A university robotics laboratory needs a three-arm parallel manipulator for its bench. Its platform must move a small tool up, down and sideways without ever tilting or turning. Students calculate the linkage, then measure it on the machine, so the linkage must stay in open view and joint play must not blur the results. They also need a starting position that can be checked mechanically. The tool points upward and is used from above.

The machine works indoors in clean, dry air for a few hours a day, with long pauses in which it holds its load. It must not drop the load when someone presses stop or the power fails. Students will change worn parts themselves.

The maker is a small machine shop with plain mills, lathes and grinders. It has no budget for moulds or dies, and one fitter assembles each machine.

| Item | Target or limit |
|---|---|
| Yearly volume | 5 |
| Payload, tool included | 1 kg |
| Vertical travel on the centre line | at least 250 mm |
| Level working circle, at one height | at least 250 mm across |
| Speed of the driven joints | 360°/s |
| Step of the height readout, centre line | at most 0.1 mm |
| Sideways give at the tool under 10 N, over the whole vertical travel | at most 2 mm |
| Tool face above the bench, top of travel | at most 700 mm |
| Bench area, parked, outside plugs aside | at most 800 × 800 mm |
| Mass, for two people to lift | at most 50 kg |
| Supply from the laboratory's cabinet | 36 V DC, 900 W; 24 V and 5 V for auxiliaries |
| Tool face | ISO 9409-1-25-4-M4 |
| Bench | M10 bolts on a 609.6 mm square |

The designer's answer:

**Staying level with hinges only**

Three equal limbs stand 120° apart on a base plate, with the platform on top. Hanging the machine the other way up would need a frame to carry about 40 kg above the bench.

Each limb has a driven lower arm, a hinge, a parallelogram of two bars, and a second hinge under the platform. The parallelograms keep the platform from turning. Pairs of rods on rod ends would do the same with fewer pieces, but at the edge of the working circle the bars tilt asin(125/254) = 29° across, more than ordinary rod ends allow. Hinges on ball bearings have the swing and almost no play.

The price is that the third limb repeats constraints which the first two already set. Bar lengths must therefore match within about 0.05 mm, and the hinge axes must be parallel.

**Link lengths from the travel**

The arm is 203.2 mm long and the upper link 285.75 mm (a 254 mm bar and two offsets of 15.9). Shoulders and platform hinges both lie on a radius of 127 mm. With the arm moving from -2° to 61°, the hinges rise from 194 to 446 mm above the shoulders, a travel of 252 mm. A 150 mm arm with the same upper link would give only 170 mm.

At -2° the elbow is still open by 43°. At 61° the upper links still lean 20.2° from plumb. The steeper they stand, the weaker their hold sideways: at 75° they would lean only 10.6°, and 10 N would move the tool 4.7 mm. So the controller ends the swing at 61°. A buffer stops the arm at 76.5°, before the links stand upright, and the 15.5° between give an emergency stop room to run out. A rubber rest catches each arm at the bottom.

With the hinges 350 mm above the shoulders, a circle of 250 mm uses arm angles from 21° to 60°.

**Torque at the rim of the circle**

Payload, platform and their share of the links weigh about 2.0 kg. On the centre line each arm needs at most 2.2 N m. The worst place on the circle is nearest one limb, where that arm carries the load on an effective lever of 170 mm: 2.0 × 9.81 × 0.170 = 3.3 N m, plus 0.5 for its own links, so 3.8 N m.

A small geared motor would give this easily, but 0.1° of gear play moves the platform 0.45 mm. I drive each arm directly. An ironless disc armature, 156 mm across, runs between two eight-pole magnet rings. With 760 conductors, 0.9 T and 1,370 mm² a pole, 8 A gives 8 × 8 × 760 × 0.9 × 0.00137 / 4π = 4.8 N m, and 16 A gives 9.5. No iron turns between the magnets, so it does not cog. Magnets, armature and brake are bought; the shop makes the housing, flux rings, hub and shaft.

At 360°/s the back EMF is 0.6 × 6.3 = 3.8 V, so 36 V leaves ample room. Holding at the rated current is the hard duty: at about 1.1 ohm it makes 70 W of heat, and I estimate 120 °C in the armature.

**One shaft, so nothing slips**

Without current the linkage falls. A spring-applied brake of 12 N m sits inside the rear flux ring, on the armature's hub. One 42CrMo4 shaft runs from the support through arm, motor and brake to the encoder drive, so no coupling can slip between them. The arm has a key for torque and a split clamp against play.

If the arm hung from the motor alone, it would sit 76 mm outside the front bearing. A support with a third bearing puts it between two bearings 100 mm apart. Three bearings on one shaft must line up, so the support hangs 0.5 mm clear of the base on the shaft. Its foot block is bolted to the base first and to the support last. A notch over a dowel stops the support from turning about the shaft, because it also carries the homing pin. With the arm against that pin, it stands at 45.9°, the mechanical reference.

**A light platform that is not too soft**

A solid 6.35 mm disc of 279 mm would weigh 1.05 kg. The extra 0.6 kg would bring the worst arm to 4.8 N m and use up the whole rated torque. Three windows bring the plate to 0.46 kg. Each hinge twists its spoke, so the metal stays in spokes 50.8 mm wide and the rim is only 9.5.

Each hinge has two bearings to an ear, since the hinges carry the moments that keep the platform level. Inner rings are clamped by screws in the ends of the pins, which closes the axial gaps between them. Each hinge block sits in a milled pocket with 0.08 mm of play, which holds its axis within 0.08/27.6 rad = 0.17° (the sides are 27.6 mm long between their chamfers). Its screws are tightened after the platform has been moved through its travel by hand.

**Reading a tenth of a millimetre**

The platform rises at most 257 mm per radian of arm. A 2,500-line encoder on the shaft gives 10,000 counts a turn, or 0.16 mm. A 2:1 gear pair doubles that to 20,000 counts and 0.08 mm. The wheel is a sprung split gear, so it has no backlash, and it carries none of the motor's torque. The bracket is dowelled to the base, which sets the gear centres.

**Made in fives**

With 15 arms and 30 bars a year, patterns and dies are out. The base and platform plates are cut by laser, links are milled from 6061 bar, and round pieces are turned. Accuracy comes from the order of cuts:

- Both seats of a bar are reamed in one set-up, before the eyes are cut round them.
- Cross links are bored while still solid, then slotted.
- All dowel holes of the base are reamed in one set-up.

Only the terminal cover is printed, in nylon powder.

**Cables, assembly and service**

No cable runs on a moving link. Motor and encoder leads end in one junction box, and all but one short encoder lead are clipped to the base.

Motors are built complete with arm and encoder wheel, then lowered on their dowels. Supports follow, then encoders, parallelograms and the platform; lid, cable clips and homing pins come last. Four brushes sit on each motor's front face under a cover that comes off with the arm in place. The encoder bracket's dowels are tapped, so they can be drawn from above and the bracket slid away.

**Check against the brief**

- Payload 1 kg: met for holding, 3.8 N m against 4.8 at the worst point of the circle. The armature's temperature is to be tested, and the torque worked out again with the bars' larger bearings (see below).
- Vertical travel: met, 252 mm with the swing ended at 61° (see sideways give).
- Working circle: met; 300 mm is within the arms' range too, but with the swing ended at 61° it must lie lower than 350 mm.
- Speed 360°/s: the voltage allows it, 3.8 V of back EMF against 36. Whether the torque reaches it within the arm's 63° of swing is still to be calculated, then tested with the load.
- Height readout: met, 0.08 mm.
- Sideways give: not shown yet. I estimate 0.8 mm at the home position and, scaled from there by the links' lean, about 0.8 × (sin 29.7° / sin 20.2°)² = 1.6 mm at the top, 61°, against 2. But the same rule gives 5.8 mm at 75°, where I estimated 4.7, so the give of bars, plate and bearings at 61° has to be worked out before release. A swing to 75° would bring 283 mm of travel but miss this limit with 4.7 mm. Thin bars, a thin plate and steep upper links cause the give, and a heavier platform would take the motors' margin. Accurate work belongs in the lower and middle travel. The give is to be measured at 61°, for the travel has only 2 mm to spare.
- Tool face: met, 573 mm at 61°.
- Bench area: met, about 690 × 705 mm.
- Mass: met by estimate, 40 to 45 kg, of which the base is 16 and the motors about 20; to be weighed.
- Supply: met for steady work, about 3 × (70 W of heat + 30 W of motion) = 300 W. All three motors at peak current and full speed together would ask about 1,030 W, so the controller must lower the three currents together before they ask for more than 850 W. So far the model has only each amplifier's own limit.
- Holding on stop or power failure: met, 12 N m against 3.8. The stopping distance is to be tested.
- Tool face and bench patterns: met as given.
- No tilt, and no blur from joint play: open. Bars that differ by 0.05 mm, at their spacing of 38.1 mm, can turn a cross link by 0.05/38.1 rad = 0.08°. The bearings' play must be added to this, and the tilt measured over the working circle.
- Worn parts: students can reach the brushes and encoders. The linkage's bearings are bonded in, so the machine needs spare bars with their bearings already in, and spare cross links with loose hinge bearings, which students bond in along the hinge pin as the fitter does.

One more need is missed: in an emergency stop I estimate 445 N on a bar's bearing, against a static rating of 490 N, a factor of 1.1. That margin is thin and needs a test. These bearings carry the load above students' hands, and shock loads ask for about 1.5, so before release the bars need bearings rated for at least 1.5 × 445 = 668 N. They don't fit into the present links: a bar's eye ends 0.4 mm from the floor of the cross link's slot, and the hinge's bearings lie close behind that floor. So the offsets, the bars' length, eyes and pins, and the cross links have to be laid out anew, and the folding of the elbow checked again. The larger pieces will take some of the motors' margin. The model still has the 490 N bearings.

design.py (build123d, millimetres) builds the pieces and their assembly, and ends with product, the parts list, where each made piece names the folder of its shop programs. Its other words: bodies: what moves as one, the first standing still; joins: how the copies of a body hold; joints: a tree, each at 0 in the pose drawn; stops: copies that meet at the end of a range; loops: pins that close a linkage; couples: gears, screws, belts and cables; followers: pushed along until they touch; cables: drawn only; order: each copy with the way it comes from, and how far; show: about six seconds of the product at work; yearly: how many are made in a year; spec: the ratings, loads, sizes and flows of such a product; drives: what moves each axis; tools: tool points with their payload. Part 1 of 3:

FILE: design.py
"""Each limb is laid out about its shoulder: x outward, y (called v) along the motor's axis toward the motor, z up.
Round pieces are built along their own z, which lies along v."""

from math import acos, asin, atan2, cos, degrees, hypot, pi, radians, sin, tan

from build123d import *


IN = 25.4
LEAD = 0.3  # lead-in chamfer of bores and shaft ends
ENTRY = 0.5  # lead-in chamfer of what slides into a fork, slot or pocket
EDGE_BREAK, CORNER_R = 0.5, 1.5  # on the edges and corners that a hand meets, where a piece isn't tumbled
MILLED_PLAY = 0.08  # across a milled slot or pocket that locates a piece
PITCH = {3: 0.5, 4: 0.7, 5: 0.8, 6: 1.0, 8: 1.25, 10: 1.5}
CLEAR = {3: 3.4, 4: 4.5, 5: 5.5, 6: 6.6, 8: 9.0}

# Linkage
LIMB_ANGLES = (0, 120, 240)
HINGE_R = 5 * IN  # of the shoulders on the base, and of the hinges under the platform
ARM = 8 * IN
BAR = 10 * IN
OFFSET = 5 / 8 * IN  # from a cross link's hinge to its pivots
BAR_SPACING = 1.5 * IN
AXIS_H = 3.75 * IN  # shoulder above the base plate
ARM_LOWEST, ARM_HIGHEST = -2, 61  # the controller's range, above which the steep upper links give too much sideways; an arm meets its rest before the elbows fold shut
OVERTRAVEL = 15.5  # from the top of the range to the buffer: room for an emergency stop to run out before the buffer, which ends the swing before two bars meet or the linkage turns singular
ELBOW_FOLDED, PIVOT_SWING, LEAN_OUT, LEAN_IN = 41, 68, 100, 85  # short of where the fork meets the eye, the bars each other, and the upper link the platform

# Base plate
BASE_W, BASE_T, BASE_CORNER = 27 * IN, IN / 2, IN
BASE_Y = 1.5 * IN
BENCH_SPACING, BENCH_HOLE = 24 * IN, 11  # M10 bolts on a bench with an inch grid
DOWEL_D, DOWEL_L, DOWEL_UP = 6, 20, 8
PULL_THREAD, PULL_DEPTH = 4, 6  # ISO 8735: an encoder bracket's dowels are drawn out from above, and it then slides off the wheel
BASE_CBORE = (8.5, 5.6)  # for ISO 4762 M4 heads on toothed washers
REST_D, REST_H, REST_EDGE, REST_POST_H = 25, 20, 3, 60  # rubber buffer on a post under each arm
# Each support hangs on its shaft, just clear of the base, until it is screwed to its foot block: so its bearing finds the shaft's line
FOOT_BLOCK_W, FOOT_BLOCK_T, FOOT_BLOCK_H, SUPPORT_LIFT = 2.75 * IN, 5 / 8 * IN, 9 / 8 * IN, 0.5
HOLD_DOWN_X, CROSS_SCREW_X, CROSS_SCREW_H, CROSS_SCREW_L = 17, 27.5, 21, 25
# A notch in its lower edge slides over a dowel of the base, which clocks the homing pin about the shaft to one count and leaves the height free
CLOCK_DOWEL_L, CLOCK_DOWEL_UP, NOTCH_H, NOTCH_L, NOTCH_R = 16, 4, 6, 10, 2

# Motor housing and cover
MOTOR_V, MOTOR_D, MOTOR_EDGE = 67.5, 182, 2
FACE_D, FACE_H = 146, 2.5
HOUSING_L = 51.5
FOOT_W, FOOT_T, FOOT_BLEND = 8 * IN, 11, 14
RELIEF_W, RELIEF_H = 132, 4
STUD_X, STUD_VS, STUD_L = 89, (81.5, 107.5), 45
FOOT_DOWEL_V = sum(STUD_VS) / 2
COVER_RIM, COVER_EDGE = 4, 1.5
COVER_SCREW_R, COVER_SCREWS = 85, 6
PLATE_W, PLATE_H, PLATE_T, PLATE_UP = 44, 21, 0.61, 42
RIVET_X, RIVET_D, RIVET_L = 18.5, 2, 4
# Inside of the motor
MOTOR_WALL, CHAMBER_D, CHAMBER_L = 10, 160, 35.5
PILOT_D, PILOT_H, LIP_D = 71, 3, 26
JACK_R, JACK_ANGLES = 23, (90, 210, 330)  # three M5 hold the cover on a press's ram against the magnets' pull of 4 kN
MOTOR_BEARING = (15, 32, 9, 20.4)  # 6002 with C3 clearance: bore, outside, width, inner ring
WAVE_GAP = 1
FLUX_OD, FLUX_ID, FLUX_T = 158, 72, 9  # ground on both faces, for it sets the air gap of 0.7
MAGNET_OD, MAGNET_ID, MAGNET_T, POLES, POLE_GAP = 148, 76, IN / 4, 8, 6  # the thickness takes in the glue line
FLUX_R, FLUX_DOWEL_ANGLES = 56, (0, 180)
FLUX_SCREW_ANGLES = [90 * k + 180 / POLES for k in range(4)]  # under the middles of poles, where the ring carries least flux
FLUX_DOWEL_D, FLUX_DOWEL_L, FLUX_DOWEL_IN = 4, 16, 5
FLUX_SLOT_L = 4.6  # one dowel locates the ring; the other clocks it in a slot, which takes up the scatter of their distance and the aluminium's growth when warm
ARMATURE_OD, ARMATURE_ID, ARMATURE_T = 156, 36, 3.4
# Four brushes a pole pitch apart, plus and minus in turn: two of a polarity share the rated 8 A at 10 A/cm2, and each is pressed on with 40 kPa
BRUSH_R, BRUSH_D, BRUSH_L, BRUSH_COUNT = 28, 7, 12.5, 4
BRUSH_ANGLES = [270 + (k - 0.5) * 360 / POLES for k in range(BRUSH_COUNT)]
HOLDER_D, HOLDER_L, HOLDER_HEAD_D, HOLDER_HEAD_H = 13, 24.5, 17, 14.5
CAP_THREAD, CAP_L, CAP_D, CAP_H, CAP_FLATS = 10, 16, 14, 4, 12
SHUNT_D, SHUNT_DISC_D, SHUNT_DISC_T = 1.6, 8.3, 0.61
LUG_T, LUG_L, LUG_BARREL_H, LUG_TURNS = 0.8, 16, 2.3, (0, 0, 0, 35)  # the top terminal points past the cap below it
SPRING_D, SPRING_WIRE, SPRING_FREE, SPRING_L = 5.6, 0.4, 22, 12
# A spring-applied brake lies within the rear flux ring; its two discs ride on a hexagon of the armature hub, with a middle plate between them
BRAKE_D, BRAKE_BORE, BRAKE_L, BRAKE_GAP, BRAKE_PLATE_T, BRAKE_MIDDLE_T = 70, 39, 20, 0.05, 2, 1.2
BRAKE_DISC_D, BRAKE_DISC_T, BRAKE_FLATS, BRAKE_PLAY, BRAKE_SCREW_ANGLES = 63, 1.6, 34, 0.1, (30, 150, 270)
BRAKE_SINK = 5  # into the cover
WAY_R, WAY_D, WAY_W, WAY_DEPTH = 85, 5, IN / 4, 12  # the brake's leads pass the armature in a hole through the bottom of the housing
REAR_V = MOTOR_V + 2 * MOTOR_WALL + CHAMBER_L
ARMATURE_V = MOTOR_V + MOTOR_WALL + (CHAMBER_L - ARMATURE_T) / 2
FRONT_SEAT_V = MOTOR_V + MOTOR_WALL + PILOT_H  # inner faces of the two bearings
REAR_SEAT_V = REAR_V - MOTOR_WALL - PILOT_H
SPRING_V = ARMATURE_V - BRUSH_L - SPRING_L
CAP_V = SPRING_V - SHUNT_DISC_T - CAP_L  # the cap's head stands clear of the holder, so its tip clamps the shunt's disc
BRAKE_V = REAR_V - MOTOR_WALL + BRAKE_SINK - BRAKE_L
# Terminal cover over the brush caps and the brake's leads, with the motor's socket in its deep lower part
# It comes off with the arm in place: 23 along the shaft clears the terminals and leaves 4 to the arm, and then it slides toward the middle of the robot.
SHROUD_W, SHROUD_TOP, SHROUD_BOTTOM, SHROUD_L, SHROUD_WALL, SHROUD_END, SHROUD_R = 45, -14, -91, 40, 2, 2.5, 5
SHROUD_STEP, SHROUD_SHALLOW_L = -46, 25.5
WING_IN, WING_OUT, WING_TOP, WING_KNEE, WING_ROOT = 14, 42, 23, -22, -44  # over the two brushes beside the shaft
SHROUD_SCREW_X, SHROUD_SCREW_Y, SHROUD_EAR_D, SHROUD_EAR_T, MOTOR_SOCKET_Y = 28, -48, 9, 4, -70

# One shaft runs from the support through arm and motor, so nothing can slip between the arm and its brake or encoder
END_D, FLAT = 12, 0.9  # the arm's seat and the rear end, and the depth of the flat on that end
SLIP, EASY, SPIGOT_PLAY = 0.02, 0.03, 0.06  # play on the diameter: sliding; pushed in by hand or bonded; the motor's cover (H7/g6)
PRESS, TIGHT, SNUG = 0.04, 0.02, 0.005  # interference: armature hub; dowels and the supports' outer rings; the motors' inner rings (k5)
REACH_D, COLLAR_D, FLAT_L = 14.8, 20, 10  # from the arm to the motor the shaft just passes the front bearing
ADAPTER_V, REAR_END_L, ADAPTER_SCREW_V = REAR_V + 1, 17, 137
HUB_V, HUB_L, HUB_BORE, HUB_SLEEVE_D, HUB_FLANGE_D, HUB_FLANGE_T = 86, 20, 18, 26, 50, 2.5
SUPPORT_BEARING = (10, 26, 8, 15.1)  # 6000
KEY_W, KEY_L, KEY_IN, KEY_OUT = 4, 20, 2.5, 1.8  # DIN 6885 A 4 x 4 x 20

# Support and homing pin
SUPPORT_V, SUPPORT_W, SUPPORT_T, SUPPORT_TOP = -20, 3 * IN, 0.75 * IN, 2 * IN
INDEX_X, INDEX_PITCH, INDEX_ROWS = IN, 29, 4
HOME_PIN_D, HOME_PIN_L, KNOB_D, KNOB_L, KNOB_GRIP = 5, 70, IN / 2, IN, 12
INDEX_TOP = INDEX_PITCH * (INDEX_ROWS - 1) / 2
PIN_PULLED = 38  # so far the homing pins are drawn back before the arms move
DETENT_R, DETENT_DEPTH, PLUNGER_D, PLUNGER_L, BALL_D = 1.5, 0.5, 4, 9, 2.5  # a sprung ball holds each pin, in and drawn back
STOP_R, STOP_D, STOP_L, STOP_IN, BUFFER_D, BUFFER_L = 36, 8, 50, 15, 16, 28  # the arm's upper stop, a pin in a polyurethane sleeve

# Lower arm
ARM_W, ARM_T = 9 / 8 * IN, 0.75 * IN
HUB_END, NECK_L = 22, 25
NECK_R = 4  # the cutter's radius at the step
CLAMP_T, CLAMP_BACK, CLAMP_FRONT, CLAMP_SLIT = IN, 19, 12, 1.6  # slit and key
CLAMP_SCREW_X, CLAMP_SCREW_SPACING = -13, 14
EYE_T = 10
WAIST_W, WAIST_FROM = 22, 7  # lets the bars fold down beside the eye's neck

# Cross links, long bars and platform
HINGE_BEARING = (IN / 4, IN / 2, 4.76, 8.2, 13.9, 1.14)  # FR188: bore, outside, width, inner ring, flange, its thickness
FORK_BEARING = HINGE_BEARING[:4]  # R188, without a flange: in each ear it lies between the eye and the FR188, and the two share the hinge's twist
PIVOT_BEARING = (4.76, IN / 2, 4.98, 6.9, 14.35, 1.07)  # FR3, static rating 490 N
RING_OUT = 0.4  # the inner rings stand out so far on each side
BAR_W, BAR_T = IN / 2, 3 / 8 * IN
BAR_EYE_D, BAR_BLEND = 15, 8  # the eyes lie within the cross links
LINK_W, LINK_T, EAR_R = 2 * IN, 0.75 * IN, 8
LINK_TOP, FORK_STEP, FORK_DEPTH, THROAT_W, SLOT_FLOOR = OFFSET + 7.5, 11, 19, WAIST_W + 1.6, 8
# The miniature bearings are bonded while their inner rings are clamped, with their flanges just clear, so the balls carry no clamping force
# Those of the bars cure on the bench; those of a hinge go in from outside, along its pin, once the eye lies in the fork.
FLANGE_GAP, FORK_PLAY, SLOT_PLAY, FORK_ENTRY, FLANGE_ROOM_D = 0.05, 1, 0.06, 1, 14.3
HINGE_RING_L = HINGE_BEARING[2] + 2 * RING_OUT
HINGE_STACK = ARM_W + 4 * HINGE_RING_L
HINGE_SEAT_Y, PIVOT_SEAT_Z = HINGE_STACK / 2 - RING_OUT - HINGE_BEARING[5], BAR_T / 2 + FLANGE_GAP
FORK_W = ARM_W + FORK_PLAY
SLOT_W = 2 * (PIVOT_SEAT_Z + RING_OUT + PIVOT_BEARING[5]) + SLOT_PLAY
SPACER_D, SPACER_BORE, SPACER_L = 7.5, 4.8, 2 * (PIVOT_SEAT_Z + PIVOT_BEARING[5] - PIVOT_BEARING[2] - RING_OUT)
BLOCK_T, BLOCK_H, BLOCK_SCREW_SPACING = 16, IN / 2, 19
# A pocket in the platform sets each block's hinge parallel to its shoulder. The block's screws are tightened once the platform has been moved
# through its travel by hand, so the hinge finds its line within the pocket's play
SEAT_L, SEAT_R, SEAT_DEPTH = 40, 5, 1.5
PLATFORM_D, PLATFORM_T = 11 * IN, IN / 4
RIM_W, SPOKE_W, WINDOW_R = 3 / 8 * IN, 2 * IN, 20  # each hinge twists its spoke, so the metal lies in the spokes
BLOCK_WASHER_T, BLOCK_SCREW_L = 1.6, 14
TOOL_CIRCLE, TOOL_THREAD, TOOL_RECESS, TOOL_PIN = 25, 4, 16, 4  # ISO 9409-1-25-4-M4: four screws, recess H7 and pin hole H7
PIN_D, BLOCK_DOWEL_L, POINTER_L = 3, 10, 20  # dowels
POINTER_SEAT_D, POINTER_SEAT_T, POINTER_SPIGOT = 20, 2.5, 2.3  # closes the recess from below and leaves it 4 deep

# Encoder drive
MODULE, WHEEL_TEETH, PINION_TEETH, BACKLASH = 0.5, 60, 30, 0.05  # the sprung wheel takes the backlash up
ENCODER_DROP = MODULE * (WHEEL_TEETH + PINION_TEETH) / 2
WHEEL_V, WHEEL_BORE, WHEEL_HUB_D, WHEEL_HUB_L, WHEEL_FACE = 169, 8, 22, 11, 4
PINION_HUB_D, PINION_HUB_L, PINION_FACE = 13.5, 6.8, 5
WHEEL_SCREW_Z, PINION_SCREW_Z = 4.5, 8.5
BRACKET_V, BRACKET_W, BRACKET_T, BRACKET_TOP = 179, 2.5 * IN, 5 / 8 * IN, 19
BRACKET_CLIP_H = 40
BRACKET_FOOT_L, BRACKET_FOOT_T, BRACKET_DOWEL_X = 16, 8, 26.5  # doweled to the base like the motor, which sets the gears' centres
GEAR_POCKET_D, GEAR_POCKET_L = 34, 7
GUARD_T, GUARD_H, GUARD_SCREW_INSET = 3.42, 76, 6
# Encoder
ENCODER_V, ENCODER_D, ENCODER_RIM, CAN_L = BRACKET_V + BRACKET_T, 62, 7, 73
BAND_V, BAND_W, BAND_T = 217, 18, 0.3
# Inside of the encoder
NOSE_D, NOSE_L, CAN_ID, CAN_END, SPIGOT_L, BARREL_D, BARREL_L = 22, 2, 58, 5, 9, 20, 24
MOUNT_R, MOUNT_ANGLES, POST_ANGLES, CAN_SCREW_ANGLES = 22, (30, 150, 270), (90, 210, 330), (60, 180, 300)
POST_L, BOARD_D, BOARD_T = 25, 54, 1.6
DISC_D, DISC_HUB_D, DISC_HUB_L, HEAD_R = 26, 13, 7, 19
BEARING_PROUD = HINGE_BEARING[5] + RING_OUT
PINION_V = ENCODER_V - NOSE_L - BEARING_PROUD - PINION_HUB_L - PINION_FACE
DISC_V = ENCODER_V + BARREL_L + BEARING_PROUD
BOARD_V = ENCODER_V + ENCODER_RIM + SPIGOT_L + POST_L
CAN_END_V = ENCODER_V + ENCODER_RIM + CAN_L
ENCODER_SHAFT_L = 48
PLUG_ANGLES, PLUG_OUT, PLUG_REACH = (90, 0, 0), 16, 32

# Junction box
BOX_X, BOX_Y, BOX_W, BOX_D, BOX_H, BOX_WALL = 155, 346, 3 * IN, 2 * IN, 4 * IN, IN / 4
BOX_SCREW_INSET, LID_T = 4.1, IN / 4
# The faces on which base, box and lid meet are masked from the anodising, and a toothed washer bites through it under each of their screws and under the earth terminal
TOOTHED_BORE, TOOTHED_D, TOOTHED_T = 4.3, 8, 0.9
GLAND_H, GLAND_PITCH, GLAND_L, UPPER_GLAND_H, UPPER_GLAND_X, UPPER_GLAND_Y, POWER_H = 14, 24, 22, AXIS_H - ENCODER_DROP, 20, 11, 50
POWER_FLANGE, POWER_FLANGE_T, POWER_SCREW_SPACING, POWER_HOLE = 38, 3, 29.4, 29  # MIL-DTL-5015, shell size 20
SIGNAL_X, SIGNAL_PLUG_D, SIGNAL_PLUG_L, SIGNAL_LEAD_D = 13, 20, 50, 7.5
CABLE_D, CLIP_T, CLIP_REACH = 6.5, 1.2, 9.5
CABLE_H = CABLE_D / 2 + CLIP_T

HOME = degrees(atan2(INDEX_TOP, INDEX_X) - asin((ARM_T + HOME_PIN_D) / 2 / hypot(INDEX_X, INDEX_TOP)))
LEAN = degrees(asin(ARM * cos(radians(HOME)) / (BAR + 2 * OFFSET)))
ELBOW_OPEN = 90 + HOME - LEAN
PLATFORM_Z = BASE_T + AXIS_H + ARM * sin(radians(HOME)) + (BAR + 2 * OFFSET) * cos(radians(LEAN)) + BLOCK_H
REST_X = (AXIS_H - REST_POST_H - REST_H - ARM_T / 2 / cos(radians(ARM_LOWEST))) / tan(radians(-ARM_LOWEST)) - REST_D / 2 + REST_EDGE
STOP_ANGLE = ARM_HIGHEST + OVERTRAVEL + degrees(asin((ARM_T + BUFFER_D) / 2 / STOP_R))
LIMBS = [Rot(0, 0, angle) * Pos(HINGE_R, 0, BASE_T + AXIS_H) for angle in LIMB_ANGLES]
FLIP = Rot(0, 180, 0)


def polar(r, angles):
    return [(r * cos(radians(a)), r * sin(radians(a))) for a in angles]


def both(x, *rest):
    return [(-x, *rest), (x, *rest)]


def on_base(points):
    """Points (x, v) of a limb, for all three limbs, on the base plate."""
    return [tuple((limb * Pos(x, v)).position)[:2] for limb in LIMBS for x, v in points]


def drilled(thread, engaged):
    """Depth of a blind tapped hole for a screw that goes in so far."""
    return round(engaged + 3.5 * PITCH[thread], 1)


def facing(origin, normal):
    return Plane(origin, z_dir=normal)


def stepped(start, *steps, edge=LEAD):
    """Profile (diameter, z) of a row of cylinders (diameter, end), with the outer corners chamfered, but for those of small steps."""
    points, sizes = [], [0, *(d for d, _ in steps), 0]
    for k, (d, end) in enumerate(steps):
        points += [(d - 2 * edge, start), (d, start + edge)] if d > sizes[k] + 3 * edge else [(d, start)]
        points += [(d, end - edge), (d - 2 * edge, end)] if d > sizes[k + 2] + 3 * edge else [(d, end)]
        start = end
    return points


def bored(d, start, end, lead=LEAD):
    """Profile of a through bore with a lead-in at both ends."""
    return [(d + 2 * lead, start), (d, start + lead), (d, end - lead), (d + 2 * lead, end)]


def lathe_section(outside, inside=None):
    """Half section of a round piece; both profiles are (diameter, z) with z rising."""
    inside = inside or [(0, outside[0][1]), (0, outside[-1][1])]
    with BuildSketch(Plane.XZ) as half:
        Polygon(*[(d / 2, z) for d, z in [*outside, *reversed(inside)]], align=None)
    return half.sketch


class Bore(BasePartObject):
    """A hole that goes down from its location, with a lead-in or under a counterbore (diameter, depth)."""

    def __init__(self, d, depth, lead=0, counterbore=None):
        mouth = [(d + 2 * lead, 0), (d, -lead)] if lead else [(d, 0)]
        if counterbore:
            mouth = [(counterbore[0], 0), (counterbore[0], -counterbore[1]), (d, -counterbore[1])]
        half = Face(Wire.make_polygon([(x / 2, 0, z) for x, z in [(0, 0), *mouth, (d, -depth), (0, -depth)]]))
        super().__init__(Solid.revolve(half, 360, Axis.Z), mode=Mode.SUBTRACT)


UP = (Align.CENTER, Align.CENTER, Align.MIN)
DOWN = (Align.CENTER, Align.CENTER, Align.MAX)

# ---------------------------------------------------------------- base

BRACKET_MID = BRACKET_V + BRACKET_T / 2
STUDS = [(x, v) for v in STUD_VS for x in (-STUD_X, STUD_X)]
FOOT_DOWELS = both(STUD_X, FOOT_DOWEL_V)
CLOCK_DOWELS = [(0, SUPPORT_V - NOTCH_L / 2)]
FOOT_BLOCK_V = SUPPORT_V - SUPPORT_T  # the face that the foot block lies against
HOLD_DOWNS = both(HOLD_DOWN_X, FOOT_BLOCK_V - FOOT_BLOCK_T / 2)
CROSS_SCREWS, CROSS_HOLE_DEPTH = both(CROSS_SCREW_X, CROSS_SCREW_H - AXIS_H), drilled(6, CROSS_SCREW_L - FOOT_BLOCK_T)
BRACKET_SCREWS, BRACKET_DOWELS = (both(x, BRACKET_V - BRACKET_FOOT_L / 2) for x in (HOLD_DOWN_X, BRACKET_DOWEL_X))
BOX_SCREWS = [(x, y) for y in (-BOX_D / 2 + BOX_SCREW_INSET, BOX_D / 2 - BOX_SCREW_INSET) for x, in both(BOX_W / 2 - BOX_SCREW_INSET)]
LUG_V = CAP_V - CAP_H - LUG_T
MOTOR_PLUG_V = MOTOR_V - SHROUD_L - 3
LEAD_V = MOTOR_PLUG_V - PLUG_OUT  # the motor cable leaves its plug in this plane
LANES, SIDE_LANES = (21.5, 5.9, 13.7), (-290, 265)  # x of the motor cables, and of two encoder cables, on their way to the box
# Cable clips on the base (x, y, heading)
CLIPS = [(LANES[0], 50, 0), (LANES[1], 65, 180), (LANES[0], 185, 0), (LANES[1], 200, 180), (*on_base([(-95, LEAD_V)])[2], LIMB_ANGLES[2] + 90),
         (SIDE_LANES[0], 60, 0), (SIDE_LANES[0], 260, 0), (SIDE_LANES[1], -50, 0), (SIDE_LANES[1], 220, 0)]
CLIP_HOLES = [(x + CLIP_REACH * cos(radians(a)), y + CLIP_REACH * sin(radians(a))) for x, y, a in CLIPS]
EARTH_AT = (BOX_X - 12, BOX_Y + 8)
BASE_TAPPED = {8: on_base(STUDS), 6: on_base([(REST_X, 0), *HOLD_DOWNS, *BRACKET_SCREWS]), 4: [*CLIP_HOLES, EARTH_AT]}
BASE_SCREWED = [(BOX_X + x, BOX_Y + y) for x, y in BOX_SCREWS]
BASE_DOWELS = on_base(FOOT_DOWELS + BRACKET_DOWELS + CLOCK_DOWELS)
BENCH_HOLES = [(x, BASE_Y + y) for y, in both(BENCH_SPACING / 2) for x, in both(BENCH_SPACING / 2)]


def base_outline():
    with BuildSketch() as outline:
        with Locations((0, BASE_Y)):
            RectangleRounded(BASE_W, BASE_W, BASE_CORNER)
    return outline.sketch


def make_base_plate():
    with BuildPart() as plate:
        extrude(base_outline(), BASE_T)
        chamfer(plate.faces().sort_by(Axis.Z)[-1].edges(), EDGE_BREAK)
        for d, holes in (*BASE_TAPPED.items(), (DOWEL_D - TIGHT, BASE_DOWELS), (BENCH_HOLE, BENCH_HOLES)):
            with Locations(Plane.XY.offset(BASE_T)), Locations(*holes):
                Bore(d, BASE_T, LEAD)
        with Locations(*[Pos(x, y) * FLIP for x, y in BASE_SCREWED]):
            Bore(CLEAR[4], BASE_T, counterbore=BASE_CBORE)
    return plate.part


def make_foot_block():
    """It stands on z = 0, and lies against the support at y = 0."""
    with BuildPart() as block:
        Box(FOOT_BLOCK_W, FOOT_BLOCK_T, FOOT_BLOCK_H, align=(Align.CENTER, Align.MAX, Align.MIN))
        with Locations(*both(HOLD_DOWN_X, -FOOT_BLOCK_T / 2, FOOT_BLOCK_H)):
            Bore(CLEAR[6], FOOT_BLOCK_H)
        with Locations(*[facing(at, (0, -1, 0)) for at in both(CROSS_SCREW_X, -FOOT_BLOCK_T, CROSS_SCREW_H)]):
            Bore(CLEAR[6], FOOT_BLOCK_T)
    return block.part


# ---------------------------------------------------------------- motor

COVER_HOLES = polar(COVER_SCREW_R, [360 * k / COVER_SCREWS for k in range(COVER_SCREWS)])
FLUX_SCREWS, FLUX_DOWELS, BRUSHES = polar(FLUX_R, FLUX_SCREW_ANGLES), polar(FLUX_R, FLUX_DOWEL_ANGLES), polar(BRUSH_R, BRUSH_ANGLES)
COVER_HOLE_DEPTH, FLUX_HOLE_DEPTH, FLUX_SINK, M3_DEPTH = drilled(3, 8), drilled(4, 6), 3.2, drilled(3, 6)
SHROUD_SCREWS = both(SHROUD_SCREW_X, SHROUD_SCREW_Y)


def housing_outline():
    """The round body blended into its foot."""
    with BuildSketch() as outline:
        Circle(MOTOR_D / 2)
        with Locations((0, FOOT_T / 2 - AXIS_H)):
            Rectangle(FOOT_W, FOOT_T)
        fillet([v for v in outline.vertices() if abs(v.Y + AXIS_H - FOOT_T) < 0.01 and abs(v.X) < MOTOR_D / 2], FOOT_BLEND)
        fillet([v for v in outline.vertices() if abs(v.X) > FOOT_W / 2 - 0.01], CORNER_R)
    return outline.sketch


def make_motor_housing():
    with BuildPart() as housing:
        extrude(Pos(0, 0, FACE_H) * housing_outline(), HOUSING_L - FACE_H)
        chamfer(housing.faces().sort_by(Axis.Z)[0].edges(), MOTOR_EDGE / 2)
        chamfer(housing.faces().sort_by(Axis.Z)[-1].edges(), EDGE_BREAK)
        Cylinder(FACE_D / 2, FACE_H, align=UP)
        chamfer(housing.faces().sort_by(Axis.Z)[0].edges(), EDGE_BREAK)
        with Locations((0, 0, HOUSING_L)):
            Bore(CHAMBER_D, HOUSING_L - MOTOR_WALL, 2 * LEAD)
            with Locations(*COVER_HOLES):
                Bore(3, COVER_HOLE_DEPTH, LEAD)
        with Locations((0, 0, MOTOR_WALL)):
            Cylinder(PILOT_D / 2, PILOT_H, align=UP)
            with Locations(*FLUX_SCREWS):
                Bore(4, FLUX_HOLE_DEPTH)
            with Locations(*FLUX_DOWELS):
                Bore(FLUX_DOWEL_D - TIGHT, FLUX_DOWEL_IN)
        with Locations((0, 0, MOTOR_WALL + PILOT_H)):
            Bore(MOTOR_BEARING[1] + EASY, MOTOR_BEARING[2], LEAD)
            Hole(LIP_D / 2)
        with Locations(*[Pos(x, y) * FLIP for x, y in BRUSHES]):
            Bore(HOLDER_D, HOUSING_L, LEAD)
        with Locations(*[Pos(x, y) * FLIP for x, y in SHROUD_SCREWS]):
            Bore(3, M3_DEPTH)
        with BuildSketch(Plane.XY.offset(HOUSING_L)), Locations((0, WAY_W - WAY_R)):
            SlotCenterToCenter(2 * WAY_W, WAY_W, rotation=90)
        extrude(amount=-WAY_DEPTH, mode=Mode.SUBTRACT)
        with Locations((0, -WAY_R)):
            Hole(WAY_D / 2)
        with Locations((0, -AXIS_H, 0)):
            Box(RELIEF_W, 2 * RELIEF_H, 3 * HOUSING_L, mode=Mode.SUBTRACT)
        for d, holes in ((CLEAR[8], STUDS), (DOWEL_D + SLIP, FOOT_DOWELS)):
            with Locations(*[facing((x, -AXIS_H, v - MOTOR_V), (0, -1, 0)) for x, v in holes]):
                Bore(d, FOOT_T + 1, LEAD)
    return housing.part


# The cover's z runs from the top of its boss, which centres the brake, to the motor's rear face.
COVER_L = PILOT_H + MOTOR_WALL
COVER_SEAT, COVER_SEAT_D = MOTOR_BEARING[2] + WAVE_GAP, MOTOR_BEARING[1] + SLIP  # the rear bearing slides under its wave washer
BRAKE_FLOOR, BRAKE_PILOT_D, BRAKE_ROOM_D = PILOT_H + BRAKE_SINK, BRAKE_BORE - 0.2, BRAKE_D + 1
JACK_HOLES, BRAKE_SCREWS, BRAKE_SCREW_SINK = polar(JACK_R, JACK_ANGLES), polar(JACK_R, BRAKE_SCREW_ANGLES), 1.8
COVER_FLUX_SCREWS, PLATE_RIVETS, RIVET_HOLE = [(-x, y) for x, y in FLUX_SCREWS], both(RIVET_X, PLATE_UP), (RIVET_D - 0.05, RIVET_L + 1)
COVER_OUTSIDE = [*stepped(0, (BRAKE_PILOT_D, PILOT_H), (CHAMBER_D - SPIGOT_PLAY, COVER_L - COVER_RIM), (MOTOR_D, COVER_L))[:-2], (MOTOR_D, COVER_L - COVER_EDGE), (MOTOR_D - 2 * COVER_EDGE, COVER_L)]
COVER_INSIDE = [(COVER_SEAT_D + 2 * LEAD, 0), (COVER_SEAT_D, LEAD), (COVER_SEAT_D, COVER_SEAT), (LIP_D, COVER_SEAT), (LIP_D, COVER_L)]


def make_motor_cover():
    with BuildPart() as cover:
        revolve(lathe_section(COVER_OUTSIDE, COVER_INSIDE), Axis.Z)
        with BuildSketch(Plane.XY.offset(BRAKE_FLOOR)):
            Circle(BRAKE_ROOM_D / 2)
            Rectangle(WAY_W, WAY_R, align=(Align.CENTER, Align.MAX))
            Circle(BRAKE_PILOT_D / 2, mode=Mode.SUBTRACT)
        extrude(amount=-BRAKE_SINK, mode=Mode.SUBTRACT)
        with Locations(*COVER_HOLES):
            Hole(CLEAR[3] / 2)
        with Locations((0, 0, COVER_L)):
            with Locations(*JACK_HOLES):
                Bore(5, COVER_L)
            with Locations(*BRAKE_SCREWS):
                Bore(CLEAR[3], COVER_L, BRAKE_SCREW_SINK)
            with Locations(*PLATE_RIVETS):
                Bore(*RIVET_HOLE)
        with Locations(*[Pos(x, y, PILOT_H) * FLIP for x, y in COVER_FLUX_SCREWS]):
            Bore(4, FLUX_HOLE_DEPTH)
        with Locations(*[Pos(x, y, PILOT_H) * FLIP for x, y in FLUX_DOWELS]):
            Bore(FLUX_DOWEL_D - TIGHT, FLUX_DOWEL_IN)
    return cover.part


BRAKE_DISC_ROOM = BRAKE_DISC_T + 2 * BRAKE_GAP
BRAKE_ROOMS = [BRAKE_PLATE_T, BRAKE_PLATE_T + BRAKE_DISC_ROOM + BRAKE_MIDDLE_T]  # where each disc's room begins


def make_brake_body():
    """Counter plate, middle plate, sprung pressure plate and coil body, with the discs' rooms between the plates; drawn released and as one"""
    back, mouth, room = BRAKE_ROOMS[-1] + BRAKE_DISC_ROOM, HUB_FLANGE_D + 2, BRAKE_DISC_D + 2
    rooms = [corner for z in BRAKE_ROOMS for corner in ((mouth, z), (room, z), (room, z + BRAKE_DISC_ROOM), (mouth, z + BRAKE_DISC_ROOM))]
    inside = [(mouth, 0), *rooms[:-1], (BRAKE_BORE + 3, back), (BRAKE_BORE + 3, back + 3), (BRAKE_BORE, back + 3), *bored(BRAKE_BORE, 0, BRAKE_L)[2:]]
    with BuildPart() as body:
        revolve(lathe_section(stepped(0, (BRAKE_D, BRAKE_L)), inside), Axis.Z)
        with Locations((0, 0, BRAKE_L)), Locations(*BRAKE_SCREWS):
            Bore(3, M3_DEPTH)
    return body.part


def hexagon(flats):
    with BuildSketch() as outline:
        RegularPolygon(flats / 2, 6, major_radius=False)
    return outline.sketch


def make_brake_disc():
    with BuildPart() as disc:
        Cylinder(BRAKE_DISC_D / 2, BRAKE_DISC_T, align=UP)
        extrude(hexagon(BRAKE_FLATS + BRAKE_PLAY), BRAKE_DISC_T, mode=Mode.SUBTRACT)
    return disc.part


def flux_outline():
    with BuildSketch() as outline:
        Circle(FLUX_OD / 2)
        Circle(FLUX_ID / 2, mode=Mode.SUBTRACT)
    return outline.sketch


def flux_slot():
    with BuildSketch() as outline:
        with Locations(FLUX_DOWELS[1]):
            SlotOverall(FLUX_SLOT_L, FLUX_DOWEL_D + MILLED_PLAY, rotation=FLUX_DOWEL_ANGLES[1])
    return outline.sketch


def make_flux_ring():
    with BuildPart() as ring:
        extrude(flux_outline(), FLUX_T)
        with Locations((0, 0, FLUX_T)):
            with Locations(*FLUX_SCREWS):
                Bore(CLEAR[4], FLUX_T, FLUX_SINK)
            with Locations(FLUX_DOWELS[0]):
                Bore(FLUX_DOWEL_D + SLIP, FLUX_T)
        extrude(flux_slot(), FLUX_T, mode=Mode.SUBTRACT)
    return ring.part


def make_magnet_ring():
    """Alternating poles on a thin carrier."""
    with BuildPart() as ring:
        Cylinder(MAGNET_OD / 2, MAGNET_T, align=UP)
        Hole(MAGNET_ID / 2)
        with Locations((0, 0, 1)), PolarLocations((MAGNET_OD + MAGNET_ID) / 4, POLES):
            Box(MAGNET_OD - MAGNET_ID, POLE_GAP, MAGNET_T, align=UP, mode=Mode.SUBTRACT)
        with Locations(*FLUX_DOWELS):
            Hole(FLUX_DOWEL_D / 2 + 0.05)
    return ring.part


def make_armature():
    """Eight layers of 0.3 copper conductors, insulated at the hub; drawn as one plain disc"""
    with BuildPart() as disc:
        Cylinder(ARMATURE_OD / 2, ARMATURE_T, align=UP)
        Hole(ARMATURE_ID / 2)
    return disc.part


LEDGE_Z = ARMATURE_V - HUB_V
HEXAGON_Z, HEXAGON_BLANK_D = LEDGE_Z + ARMATURE_T + HUB_FLANGE_T, 39
HUB_OUTSIDE = [*stepped(0, (HUB_SLEEVE_D, LEDGE_Z), (ARMATURE_ID - 0.1, LEDGE_Z + ARMATURE_T), (HUB_FLANGE_D, HEXAGON_Z)),
               (HEXAGON_BLANK_D, HEXAGON_Z), (HEXAGON_BLANK_D, HUB_L - 1.2), (BRAKE_FLATS - 1, HUB_L)]
HUB_INSIDE = bored(HUB_BORE, 0, HUB_L)


def make_armature_hub():
    with BuildPart() as hub:
        revolve(lathe_section(HUB_OUTSIDE, HUB_INSIDE), Axis.Z)
        with BuildSketch(Plane.XY.offset(HEXAGON_Z)):
            Circle(HUB_FLANGE_D / 2)
            add(hexagon(BRAKE_FLATS), mode=Mode.SUBTRACT)
        extrude(amount=HUB_L, mode=Mode.SUBTRACT)
    return hub.part


# The shaft's z = 0 is the middle of the arm.
SHAFT_V, SHAFT_END_V = SUPPORT_V - SUPPORT_BEARING[2], ADAPTER_V + REAR_END_L
SHAFT_STEPS = [(SUPPORT_BEARING[0] - SLIP / 2, SUPPORT_V), (END_D - SLIP, ARM_W / 2), (REACH_D, FRONT_SEAT_V - MOTOR_BEARING[2] - 1), (MOTOR_BEARING[0] + SNUG, FRONT_SEAT_V),
               (COLLAR_D, HUB_V), (HUB_BORE + PRESS, HUB_V + HUB_L), (HUB_BORE - 0.5, REAR_SEAT_V), (MOTOR_BEARING[0] + SNUG, ADAPTER_V), (END_D - SLIP, SHAFT_END_V)]


def make_motor_shaft():
    with BuildPart() as shaft:
        revolve(lathe_section(stepped(SHAFT_V, *SHAFT_STEPS)), Axis.Z)
        with BuildSketch(Plane.XZ.offset(KEY_IN - END_D / 2)):
            SlotOverall(KEY_L, KEY_W, rotation=90)
        extrude(amount=-KEY_W, mode=Mode.SUBTRACT)
        with Locations((0, END_D - FLAT, SHAFT_END_V)):
            Box(END_D, END_D, FLAT_L, align=DOWN, mode=Mode.SUBTRACT)
    return shaft.part


def make_wave_washer():
    """Preloads the rear bearing's outer ring; drawn at its working height, its waves as straight folds"""
    outside, bore, strip = 31.6, 26.5, 0.3
    crests = [(outside / 2 * x, WAVE_GAP - strip if k % 2 else 0) for k, x in enumerate((-1, -0.55, 0, 0.55, 1))]
    wave = [(x + dx, z) for x, z in crests for dx in (-1, 1)]
    with BuildPart() as washer:
        with BuildSketch(Plane.XZ):
            Polygon(*wave, *[(x, z + strip) for x, z in reversed(wave)], align=None)
        extrude(amount=outside, both=True)
        Cylinder(outside / 2, 4 * WAVE_GAP, mode=Mode.INTERSECT)
        Hole(bore / 2)
    return washer.part


HOLDER_OUTSIDE = stepped(-HOLDER_HEAD_H, (HOLDER_HEAD_D, 0), (HOLDER_D - 0.06, HOLDER_L))
HOLDER_BORE, HOLDER_THREAD_L = BRUSH_D + 0.1, SPRING_V - MOTOR_V + HOLDER_HEAD_H  # the shunt's disc lies on the floor of the tapped hole


def make_brush_holder():
    with BuildPart() as holder:
        revolve(lathe_section(HOLDER_OUTSIDE), Axis.Z)
        Hole(HOLDER_BORE / 2)
        with Locations(Pos(0, 0, -HOLDER_HEAD_H) * FLIP):
            Bore(CAP_THREAD, HOLDER_THREAD_L)
    return holder.part


CAP_HOLE_DEPTH = drilled(4, 7.2)
CAP_RELIEF = (8, 2.5)  # diameter and length of the thread's relief
CAP_NOSE, CAP_DIMPLE = (8, 4.5), (4, 1)  # the plain tip, and the room in it for the shunt's solder: diameter and length
CAP_OUTSIDE = [*stepped(-CAP_H, (CAP_D, 0)), (CAP_RELIEF[0], 0), CAP_RELIEF, (CAP_THREAD, CAP_RELIEF[1]), (CAP_THREAD, CAP_L - CAP_NOSE[1] - 1),
               (CAP_NOSE[0], CAP_L - CAP_NOSE[1]), (CAP_NOSE[0], CAP_L)]


def make_brush_cap():
    with BuildPart() as cap:
        revolve(lathe_section(CAP_OUTSIDE), Axis.Z)
        Box(CAP_FLATS, 2 * CAP_D, 4 * CAP_L, mode=Mode.INTERSECT)
        with Locations(Pos(0, 0, -CAP_H) * FLIP):
            Bore(4, CAP_HOLE_DEPTH)
        with Locations((0, 0, CAP_L)):
            Bore(*CAP_DIMPLE)
    return cap.part


def shunt_outline():
    with BuildSketch() as outline:
        Circle(SHUNT_DISC_D / 2)
        Circle(SHUNT_D / 2 + 0.1, mode=Mode.SUBTRACT)
    return outline.sketch


def make_shunt_disc():
    """The brush's shunt is led through the spring and soldered into this disc, so the spring carries no current."""
    with BuildPart() as disc:
        extrude(shunt_outline(), SHUNT_DISC_T)
    return disc.part


def make_brush():
    with BuildPart() as brush:
        Cylinder(BRUSH_D / 2, BRUSH_L, align=UP)
    return brush.part


def make_brush_spring():
    with BuildPart() as spring:
        Cylinder(SPRING_D / 2, SPRING_L, align=UP)
        Hole(SPRING_D / 2 - SPRING_WIRE)
    return spring.part


def make_ring_terminal():
    """Its barrel points along -y."""
    with BuildPart() as lug:
        with BuildSketch():
            Circle(4)
            Rectangle(4, LUG_L - 1, align=(Align.CENTER, Align.MAX))
            Circle(4.3 / 2, mode=Mode.SUBTRACT)
        extrude(amount=LUG_T)
        with BuildSketch(Plane.XZ.offset(LUG_L)):
            with Locations((0, LUG_BARREL_H)):
                Circle(2.2)
        extrude(amount=-8)
    return lug.part


def shroud_body(wall=0, end=0):
    """The terminal cover's outside, or with a wall the room in it."""
    half = SHROUD_W / 2
    with BuildPart() as body:
        with BuildSketch(Plane.XY.offset(FACE_H)) as outline:
            Polygon((-half, SHROUD_BOTTOM), (half, SHROUD_BOTTOM), (half, WING_ROOT), (WING_OUT, WING_KNEE), (WING_OUT, WING_TOP), (WING_IN, WING_TOP),
                    (WING_IN, SHROUD_TOP), (-half, SHROUD_TOP), align=None)
            fillet(outline.vertices(), SHROUD_R)
            if wall:
                offset(amount=-wall)
        extrude(amount=end - SHROUD_L - FACE_H)
        with Locations((0, SHROUD_STEP - wall, wall - SHROUD_SHALLOW_L)):
            Box(MOTOR_D, MOTOR_D, SHROUD_L, align=(Align.CENTER, Align.MIN, Align.MAX), mode=Mode.SUBTRACT)
    return body.part


def make_terminal_cover():
    """It lies on the motor's raised face at z = 0, and its skirt follows the step down to the housing."""
    outside, room = shroud_body(), shroud_body(SHROUD_WALL, SHROUD_END)
    with BuildPart() as cover:
        add(outside)
        with BuildSketch(), Locations((0, SHROUD_SCREW_Y)):
            SlotCenterToCenter(2 * SHROUD_SCREW_X, SHROUD_EAR_D)
        extrude(amount=-SHROUD_EAR_T)
        add(room, mode=Mode.SUBTRACT)
        Cylinder(FACE_D / 2 + 0.4, FACE_H, align=UP, mode=Mode.SUBTRACT)
        with Locations(*SHROUD_SCREWS):
            Hole(CLEAR[3] / 2)
        with Locations((0, MOTOR_SOCKET_Y)):
            Hole(SOCKET_THREAD / 2 + 0.2)
    return cover.part


def plate_outline():
    with BuildSketch() as outline:
        RectangleRounded(PLATE_W, PLATE_H, 1.5)
        with Locations(*both(RIVET_X, 0)):
            Circle(RIVET_D / 2 + 0.15, mode=Mode.SUBTRACT)
    return outline.sketch


def make_rating_plate():
    with BuildPart() as plate:
        extrude(plate_outline(), PLATE_T)
    return plate.part


def make_plate_rivet():
    with BuildPart() as rivet:
        revolve(lathe_section([*shank(RIVET_D, RIVET_L), (RIVET_D, 0), (3.5, 0), (3.2, 0.6), (2.2, 1.1), (0.8, 1.3)]), Axis.Z)
    return rivet.part


# ---------------------------------------------------------------- shoulder


def make_key():
    with BuildPart() as key:
        with BuildSketch():
            SlotOverall(KEY_L, KEY_W)
        extrude(amount=KEY_W)
    return key.part


INDEX_HOLES = [(x, INDEX_TOP - row * INDEX_PITCH) for row in range(INDEX_ROWS) for x, in both(INDEX_X)]
INDEX_D, SUPPORT_RELIEF = HOME_PIN_D + EASY, (20, SUPPORT_BEARING[2] + 1.5)
STOP_AT, PLUNGER_AT, PLUNGER_DEPTH = polar(STOP_R, [180 - STOP_ANGLE]), (-SUPPORT_W / 2, INDEX_TOP, -SUPPORT_T / 2), SUPPORT_W / 2 - INDEX_X


def upright_outline(width, top, lift=0):
    """A plate that stands on the base, or so far above it, about the shoulder's axis."""
    with BuildSketch() as outline:
        with Locations((0, (top - AXIS_H + lift) / 2)):
            Rectangle(width, top + AXIS_H - lift)
    return outline.sketch


def support_outline():
    with BuildSketch() as outline:
        add(upright_outline(SUPPORT_W, SUPPORT_TOP, SUPPORT_LIFT))
        fillet(outline.vertices(), CORNER_R)
    return outline.sketch


def notch_outline():
    with BuildSketch() as outline:
        with Locations((0, -AXIS_H)):
            RectangleRounded(DOWEL_D + SLIP, 2 * NOTCH_H, NOTCH_R)
    return outline.sketch


def make_support():
    """z = 0 is the face toward the arm."""
    with BuildPart() as support:
        extrude(support_outline(), -SUPPORT_T)
        chamfer(support.edges().filter_by(Plane.XY), EDGE_BREAK)
        Bore(SUPPORT_BEARING[1] - TIGHT, SUPPORT_BEARING[2], LEAD)
        Bore(*SUPPORT_RELIEF)
        extrude(notch_outline(), -NOTCH_L, mode=Mode.SUBTRACT)
        with Locations(*[Pos(x, y, -SUPPORT_T) * FLIP for x, y in INDEX_HOLES]):
            Bore(INDEX_D, SUPPORT_T, LEAD)
        with Locations(*[Pos(x, y, -SUPPORT_T) * FLIP for x, y in CROSS_SCREWS]):
            Bore(6, CROSS_HOLE_DEPTH, LEAD)
        with Locations(*STOP_AT):
            Bore(STOP_D - TIGHT, STOP_IN, LEAD)
        with Locations(facing(PLUNGER_AT, (-1, 0, 0))):
            Bore(PLUNGER_D, PLUNGER_DEPTH)
    return support.part


def make_stop_buffer():
    return make_washer(STOP_D, BUFFER_D, BUFFER_L)


HOME_PIN_OUTSIDE = stepped(0, (HOME_PIN_D, HOME_PIN_L), edge=ENTRY)
DETENTS = [KNOB_GRIP + SUPPORT_T / 2 + pulled for pulled in (0, PIN_PULLED)]


def make_homing_pin():
    with BuildPart() as pin:
        revolve(lathe_section(HOME_PIN_OUTSIDE), Axis.Z)
        with BuildSketch(Plane.XZ), Locations(*[(HOME_PIN_D / 2 - DETENT_DEPTH + DETENT_R, z) for z in DETENTS]):
            Circle(DETENT_R)
        revolve(axis=Axis.Z, mode=Mode.SUBTRACT)
    return pin.part


def make_plunger_body():
    """Its mouth is at z = 0; the spring behind the ball is left out"""
    with BuildPart() as body:
        revolve(lathe_section(stepped(0, (PLUNGER_D, PLUNGER_L))), Axis.Z)
        with Locations(FLIP):
            Bore(BALL_D + 0.05, BALL_D + 0.2)
        extrude(key_socket(2, PLUNGER_L), -2, mode=Mode.SUBTRACT)
    return body.part


def make_plunger_ball():
    with BuildPart() as ball:
        Sphere(BALL_D / 2)
    return ball.part


KNOB_OUTSIDE = stepped(-KNOB_L, (KNOB_D, 0), edge=1)


def make_homing_knob():
    with BuildPart() as knob:
        revolve(lathe_section(KNOB_OUTSIDE), Axis.Z)
        Bore(HOME_PIN_D - TIGHT, KNOB_GRIP + 1, LEAD)
    return knob.part


# ---------------------------------------------------------------- lower arm (x along it, y along the shoulder's axis)

CLAMP_SCREWS = [(CLAMP_SCREW_X, y) for y, in both(CLAMP_SCREW_SPACING / 2)]


def arm_outline():
    side = [(-CLAMP_BACK, CLAMP_T / 2), (CLAMP_FRONT, CLAMP_T / 2), (HUB_END, ARM_T / 2), (ARM - NECK_L, ARM_T / 2), (ARM - NECK_L, EYE_T / 2), (ARM, EYE_T / 2)]
    with BuildSketch() as outline:
        Polygon(*[(x, -z) for x, z in side], *reversed(side), align=None)
        fillet([v for v in outline.vertices() if abs(v.X - ARM + NECK_L) < 0.01 and abs(v.Y) < EYE_T / 2 + 0.01], NECK_R)
        with Locations((ARM, 0)):
            Circle(EYE_T / 2)
    return outline.sketch

def make_lower_arm():
    with BuildPart() as arm:
        extrude(Plane.XZ * arm_outline(), ARM_W / 2, both=True)
        with Locations(*[(ARM - WAIST_FROM, y, 0) for y, in both((WAIST_W + ARM_W) / 2)]):
            Box(NECK_L - WAIST_FROM, ARM_W, ARM_T, align=(Align.MAX, Align.CENTER, Align.CENTER), mode=Mode.SUBTRACT)
        chamfer([e for e in arm.edges() if e.center().X > ARM - WAIST_FROM + 1 and abs(e.center().Y) > ARM_W / 2 - 0.01], ENTRY)
        for x, d in ((0, END_D), (ARM, HINGE_BEARING[0])):
            with Locations(*[facing((x, y, 0), (0, y, 0)) for y, in both(ARM_W / 2)]):
                Bore(d, ARM_W / 2, LEAD)
        Box(END_D / 2 + KEY_OUT, ARM_W, KEY_W, align=(Align.MIN, Align.CENTER, Align.CENTER), mode=Mode.SUBTRACT)
        Box(CLAMP_BACK, ARM_W, CLAMP_SLIT, align=(Align.MAX, Align.CENTER, Align.CENTER), mode=Mode.SUBTRACT)
        with Locations(*[Pos(x, y, -CLAMP_T / 2) * FLIP for x, y in CLAMP_SCREWS]):
            Bore(6, CLAMP_T)
            Bore(CLEAR[6], CLAMP_T / 2)
    return arm.part


# ---------------------------------------------------------------- parallelogram and platform

PIVOTS = [(OFFSET, y) for y, in both(BAR_SPACING / 2)]
FLANGE_ROOM_L = LINK_W / 2 - HINGE_SEAT_Y + FLANGE_GAP


def mouth(x, width, lead):
    """The lead-in of a gap that opens at x, toward the side that the lead's sign gives."""
    with BuildSketch() as outline:
        Polygon((x, width / 2 + abs(lead)), (x - lead, width / 2), (x - lead, -width / 2), (x, -width / 2 - abs(lead)), align=None)
    return outline.sketch


def link_outline():
    with BuildSketch() as outline:
        with Locations((LINK_TOP, 0)):
            Rectangle(LINK_TOP + LINK_T / 2, LINK_T, align=(Align.MAX, Align.CENTER))
        fillet(outline.vertices().group_by(Axis.X)[0], EAR_R)
    return outline.sketch


def make_cross_link():
    """Its origin is the hinge, along y; x runs toward the bars."""
    with BuildPart() as link:
        extrude(Plane.XZ * link_outline(), LINK_W / 2, both=True)
        for depth, width in ((FORK_STEP, FORK_W), (FORK_DEPTH, THROAT_W)):
            with Locations((depth, 0, 0)):
                Box(LINK_W, width, LINK_T, align=(Align.MAX, Align.CENTER, Align.CENTER), mode=Mode.SUBTRACT)
        with Locations((SLOT_FLOOR, 0, 0)):
            Box(LINK_W, LINK_W, SLOT_W, align=(Align.MIN, Align.CENTER, Align.CENTER), mode=Mode.SUBTRACT)
        extrude(mouth(-LINK_T / 2, FORK_W, -FORK_ENTRY), LINK_T, both=True, mode=Mode.SUBTRACT)
        extrude(Plane.XZ * mouth(LINK_TOP, SLOT_W, ENTRY), LINK_W, both=True, mode=Mode.SUBTRACT)
        with Locations(*[facing((0, y, 0), (0, y, 0)) for y, in both(LINK_W / 2)]):
            Bore(FLANGE_ROOM_D, FLANGE_ROOM_L)
            with Locations((0, 0, -FLANGE_ROOM_L)):
                Bore(HINGE_BEARING[1] + EASY, (LINK_W - FORK_W) / 2, LEAD)
        with Locations(*[(x, y, LINK_T / 2) for x, y in PIVOTS]):
            Bore(PIVOT_BEARING[0], LINK_T, LEAD)
    return link.part


def bar_outline():
    with BuildSketch() as outline:
        with Locations((BAR / 2, 0)):
            Rectangle(BAR, BAR_W)
        with Locations((0, 0), (BAR, 0)):
            Circle(BAR_EYE_D / 2)
        fillet([v for v in outline.vertices() if abs(abs(v.Y) - BAR_W / 2) < 0.01], BAR_BLEND)
    return outline.sketch


def make_long_bar():
    with BuildPart() as bar:
        extrude(bar_outline(), BAR_T / 2, both=True)
        with Locations((0, 0), (BAR, 0)), Locations(Location(), FLIP), Locations((0, 0, BAR_T / 2)):
            Bore(PIVOT_BEARING[1] + EASY, BAR_T / 2, LEAD)
    return bar.part


# Each pin ends short of its screw heads, so that these squeeze the inner rings
PIN_PLAY, PIN_SHORT = 0.01, 0.1
HINGE_PIN_END, PIVOT_PIN_END = HINGE_STACK / 2 - PIN_SHORT, LINK_T / 2 - PIN_SHORT
HINGE_PIN_OUTSIDE = stepped(-HINGE_PIN_END, (HINGE_BEARING[0] - PIN_PLAY, HINGE_PIN_END))
PIVOT_PIN_OUTSIDE = stepped(-PIVOT_PIN_END, (PIVOT_BEARING[0] - PIN_PLAY, PIVOT_PIN_END))
HINGE_PIN_DEPTH, PIVOT_PIN_DEPTH = drilled(4, 8), drilled(3, 6)


def make_hinge_pin():
    with BuildPart() as pin:
        revolve(lathe_section(HINGE_PIN_OUTSIDE), Axis.Z)
        with Locations(Location(), FLIP), Locations((0, 0, HINGE_PIN_END)):
            Bore(4, HINGE_PIN_DEPTH)
    return pin.part


def make_pivot_pin():
    with BuildPart() as pin:
        revolve(lathe_section(PIVOT_PIN_OUTSIDE), Axis.Z)
        with Locations(Location(), FLIP), Locations((0, 0, PIVOT_PIN_END)):
            Bore(3, PIVOT_PIN_DEPTH)
    return pin.part


def make_pivot_spacer():
    """Carries the screws' squeeze from one inner ring to the other."""
    with BuildPart() as spacer:
        Cylinder(SPACER_D / 2, SPACER_L)
        Hole(SPACER_BORE / 2)
    return spacer.part


BLOCK_SCREWS = [(0, y) for y, in both(BLOCK_SCREW_SPACING / 2)]
BLOCK_TOP = BLOCK_H + SEAT_DEPTH
BLOCK_HOLE_DEPTH, BLOCK_DOWEL_DEPTH = 10.1, BLOCK_DOWEL_L - PLATFORM_T + SEAT_DEPTH + 1  # the screws' holes end flat, for the hinge pin's bore lies close under them


def block_outline():
    with BuildSketch() as outline:
        Circle(BLOCK_T / 2)
        Rectangle(BLOCK_T, BLOCK_TOP, align=(Align.CENTER, Align.MIN))
        chamfer(outline.vertices().group_by(Axis.Y)[-1], ENTRY)
    return outline.sketch


def make_hinge_block():
    """Its origin is the hinge, along y."""
    with BuildPart() as block:
        extrude(Plane.XZ * block_outline(), ARM_W / 2, both=True)
        chamfer([e for face in block.faces().filter_by(Axis.Y) for e in face.edges()], ENTRY)
        with Locations(*[facing((0, y, 0), (0, y, 0)) for y, in both(ARM_W / 2)]):
            Bore(HINGE_BEARING[0], ARM_W / 2, LEAD)
        with Locations((0, 0, BLOCK_TOP)):
            Bore(PIN_D - TIGHT, BLOCK_DOWEL_DEPTH, LEAD)
            with Locations(*BLOCK_SCREWS):
                Bore(5, BLOCK_HOLE_DEPTH)
    return block.part


PLATFORM_SCREWS, PLATFORM_DOWELS, TOOL_HOLES = on_base(BLOCK_SCREWS), on_base([(0, 0)]), polar(TOOL_CIRCLE / 2, (45, 135, 225, 315))
TOOL_PIN_AT = polar(TOOL_CIRCLE / 2, [0])


def block_seats():
    with BuildSketch() as seats:
        with PolarLocations(HINGE_R, len(LIMBS)):
            RectangleRounded(BLOCK_T + MILLED_PLAY, SEAT_L, SEAT_R)
    return seats.sketch


def platform_outline():
    """A rim, and a broad spoke to each hinge."""
    with BuildSketch() as windows:
        Circle(PLATFORM_D / 2 - RIM_W)
        with PolarLocations(PLATFORM_D / 4, len(LIMBS)):
            Rectangle(PLATFORM_D / 2, SPOKE_W, mode=Mode.SUBTRACT)
        fillet(windows.vertices(), WINDOW_R)
    with BuildSketch() as outline:
        Circle(PLATFORM_D / 2)
        add(windows.sketch, mode=Mode.SUBTRACT)
    return outline.sketch


def make_platform():
    with BuildPart() as platform:
        extrude(platform_outline(), PLATFORM_T)
        extrude(block_seats(), SEAT_DEPTH, mode=Mode.SUBTRACT)
        for d, holes in ((CLEAR[5], PLATFORM_SCREWS), (TOOL_THREAD, TOOL_HOLES)):
            with Locations(*holes):
                Hole(d / 2)
        for d, holes in ((PIN_D + SLIP, PLATFORM_DOWELS), (TOOL_RECESS, [(0, 0)]), (TOOL_PIN, TOOL_PIN_AT)):
            with Locations((0, 0, PLATFORM_T)), Locations(*holes):
                Bore(d, PLATFORM_T, LEAD)
    return platform.part


POINTER_SEAT_OUTSIDE = stepped(-POINTER_SEAT_T, (POINTER_SEAT_D, 0), (TOOL_RECESS - EASY, POINTER_SPIGOT))


def make_pointer_seat():
    with BuildPart() as seat:
        revolve(lathe_section(POINTER_SEAT_OUTSIDE), Axis.Z)
        with Locations((0, 0, POINTER_SPIGOT)):
            Bore(PIN_D - TIGHT, POINTER_SEAT_T + POINTER_SPIGOT, LEAD)
    return seat.part


# ---------------------------------------------------------------- encoder and its drive

ADAPTER_L, ADAPTER_NECK_Z, ADAPTER_BODY_D = WHEEL_V + WHEEL_HUB_L + WHEEL_FACE - ADAPTER_V, WHEEL_V - ADAPTER_V, 32
ADAPTER_OUTSIDE = [(51, 0), (52, 0.5), (52, 3.5), (51, 4), (46, 4), (ADAPTER_BODY_D, 10), (ADAPTER_BODY_D, 21), (ADAPTER_BODY_D - 2, 22), (20, 22),
                   *stepped(24, (16, ADAPTER_NECK_Z), (WHEEL_BORE - SLIP, ADAPTER_L))[1:]]
ADAPTER_DEPTH, WHEEL_FLAT = REAR_END_L + 1, (0.5, 1.5, 9)  # the flat's depth, start and end under the wheel


def make_encoder_adapter():
    with BuildPart() as adapter:
        revolve(lathe_section(ADAPTER_OUTSIDE), Axis.Z)
        with Locations(FLIP):
            Bore(END_D, ADAPTER_DEPTH, LEAD)
        with Locations(facing((0, ADAPTER_BODY_D / 2, ADAPTER_SCREW_V - ADAPTER_V), (0, 1, 0))):
            Bore(5, ADAPTER_BODY_D / 2)
        with Locations((0, WHEEL_BORE - WHEEL_FLAT[0], ADAPTER_NECK_Z + WHEEL_FLAT[1])):
            Box(WHEEL_BORE, WHEEL_BORE, WHEEL_FLAT[2] - WHEEL_FLAT[1], align=UP, mode=Mode.SUBTRACT)
    return adapter.part


def tip_diameter(teeth):
    return MODULE * (teeth + 2)


def gear_outline(teeth):
    """Involute spur gear of 20 degrees, with a tooth on +x."""
    pitch_r, angle = MODULE * teeth / 2, radians(20)
    base_r, root_r, tip_r = pitch_r * cos(angle), pitch_r - 1.25 * MODULE, tip_diameter(teeth) / 2

    def flank(r, side, tooth):
        roll = acos(min(base_r / r, 1))
        half = (pi * MODULE / 2 - BACKLASH) / (2 * pitch_r) + tan(angle) - angle - tan(roll) + roll
        return polar(r, [360 * tooth / teeth + side * degrees(half)])[0]

    with BuildSketch() as outline:
        with BuildLine():
            for k in range(teeth):
                ThreePointArc(*(flank(r, -1, k) for r in (root_r, pitch_r, tip_r)))
                Line(flank(tip_r, -1, k), flank(tip_r, 1, k))
                ThreePointArc(*(flank(r, 1, k) for r in (tip_r, pitch_r, root_r)))
                Line(flank(root_r, 1, k), flank(root_r, -1, k + 1))
        make_face()
    return outline.sketch
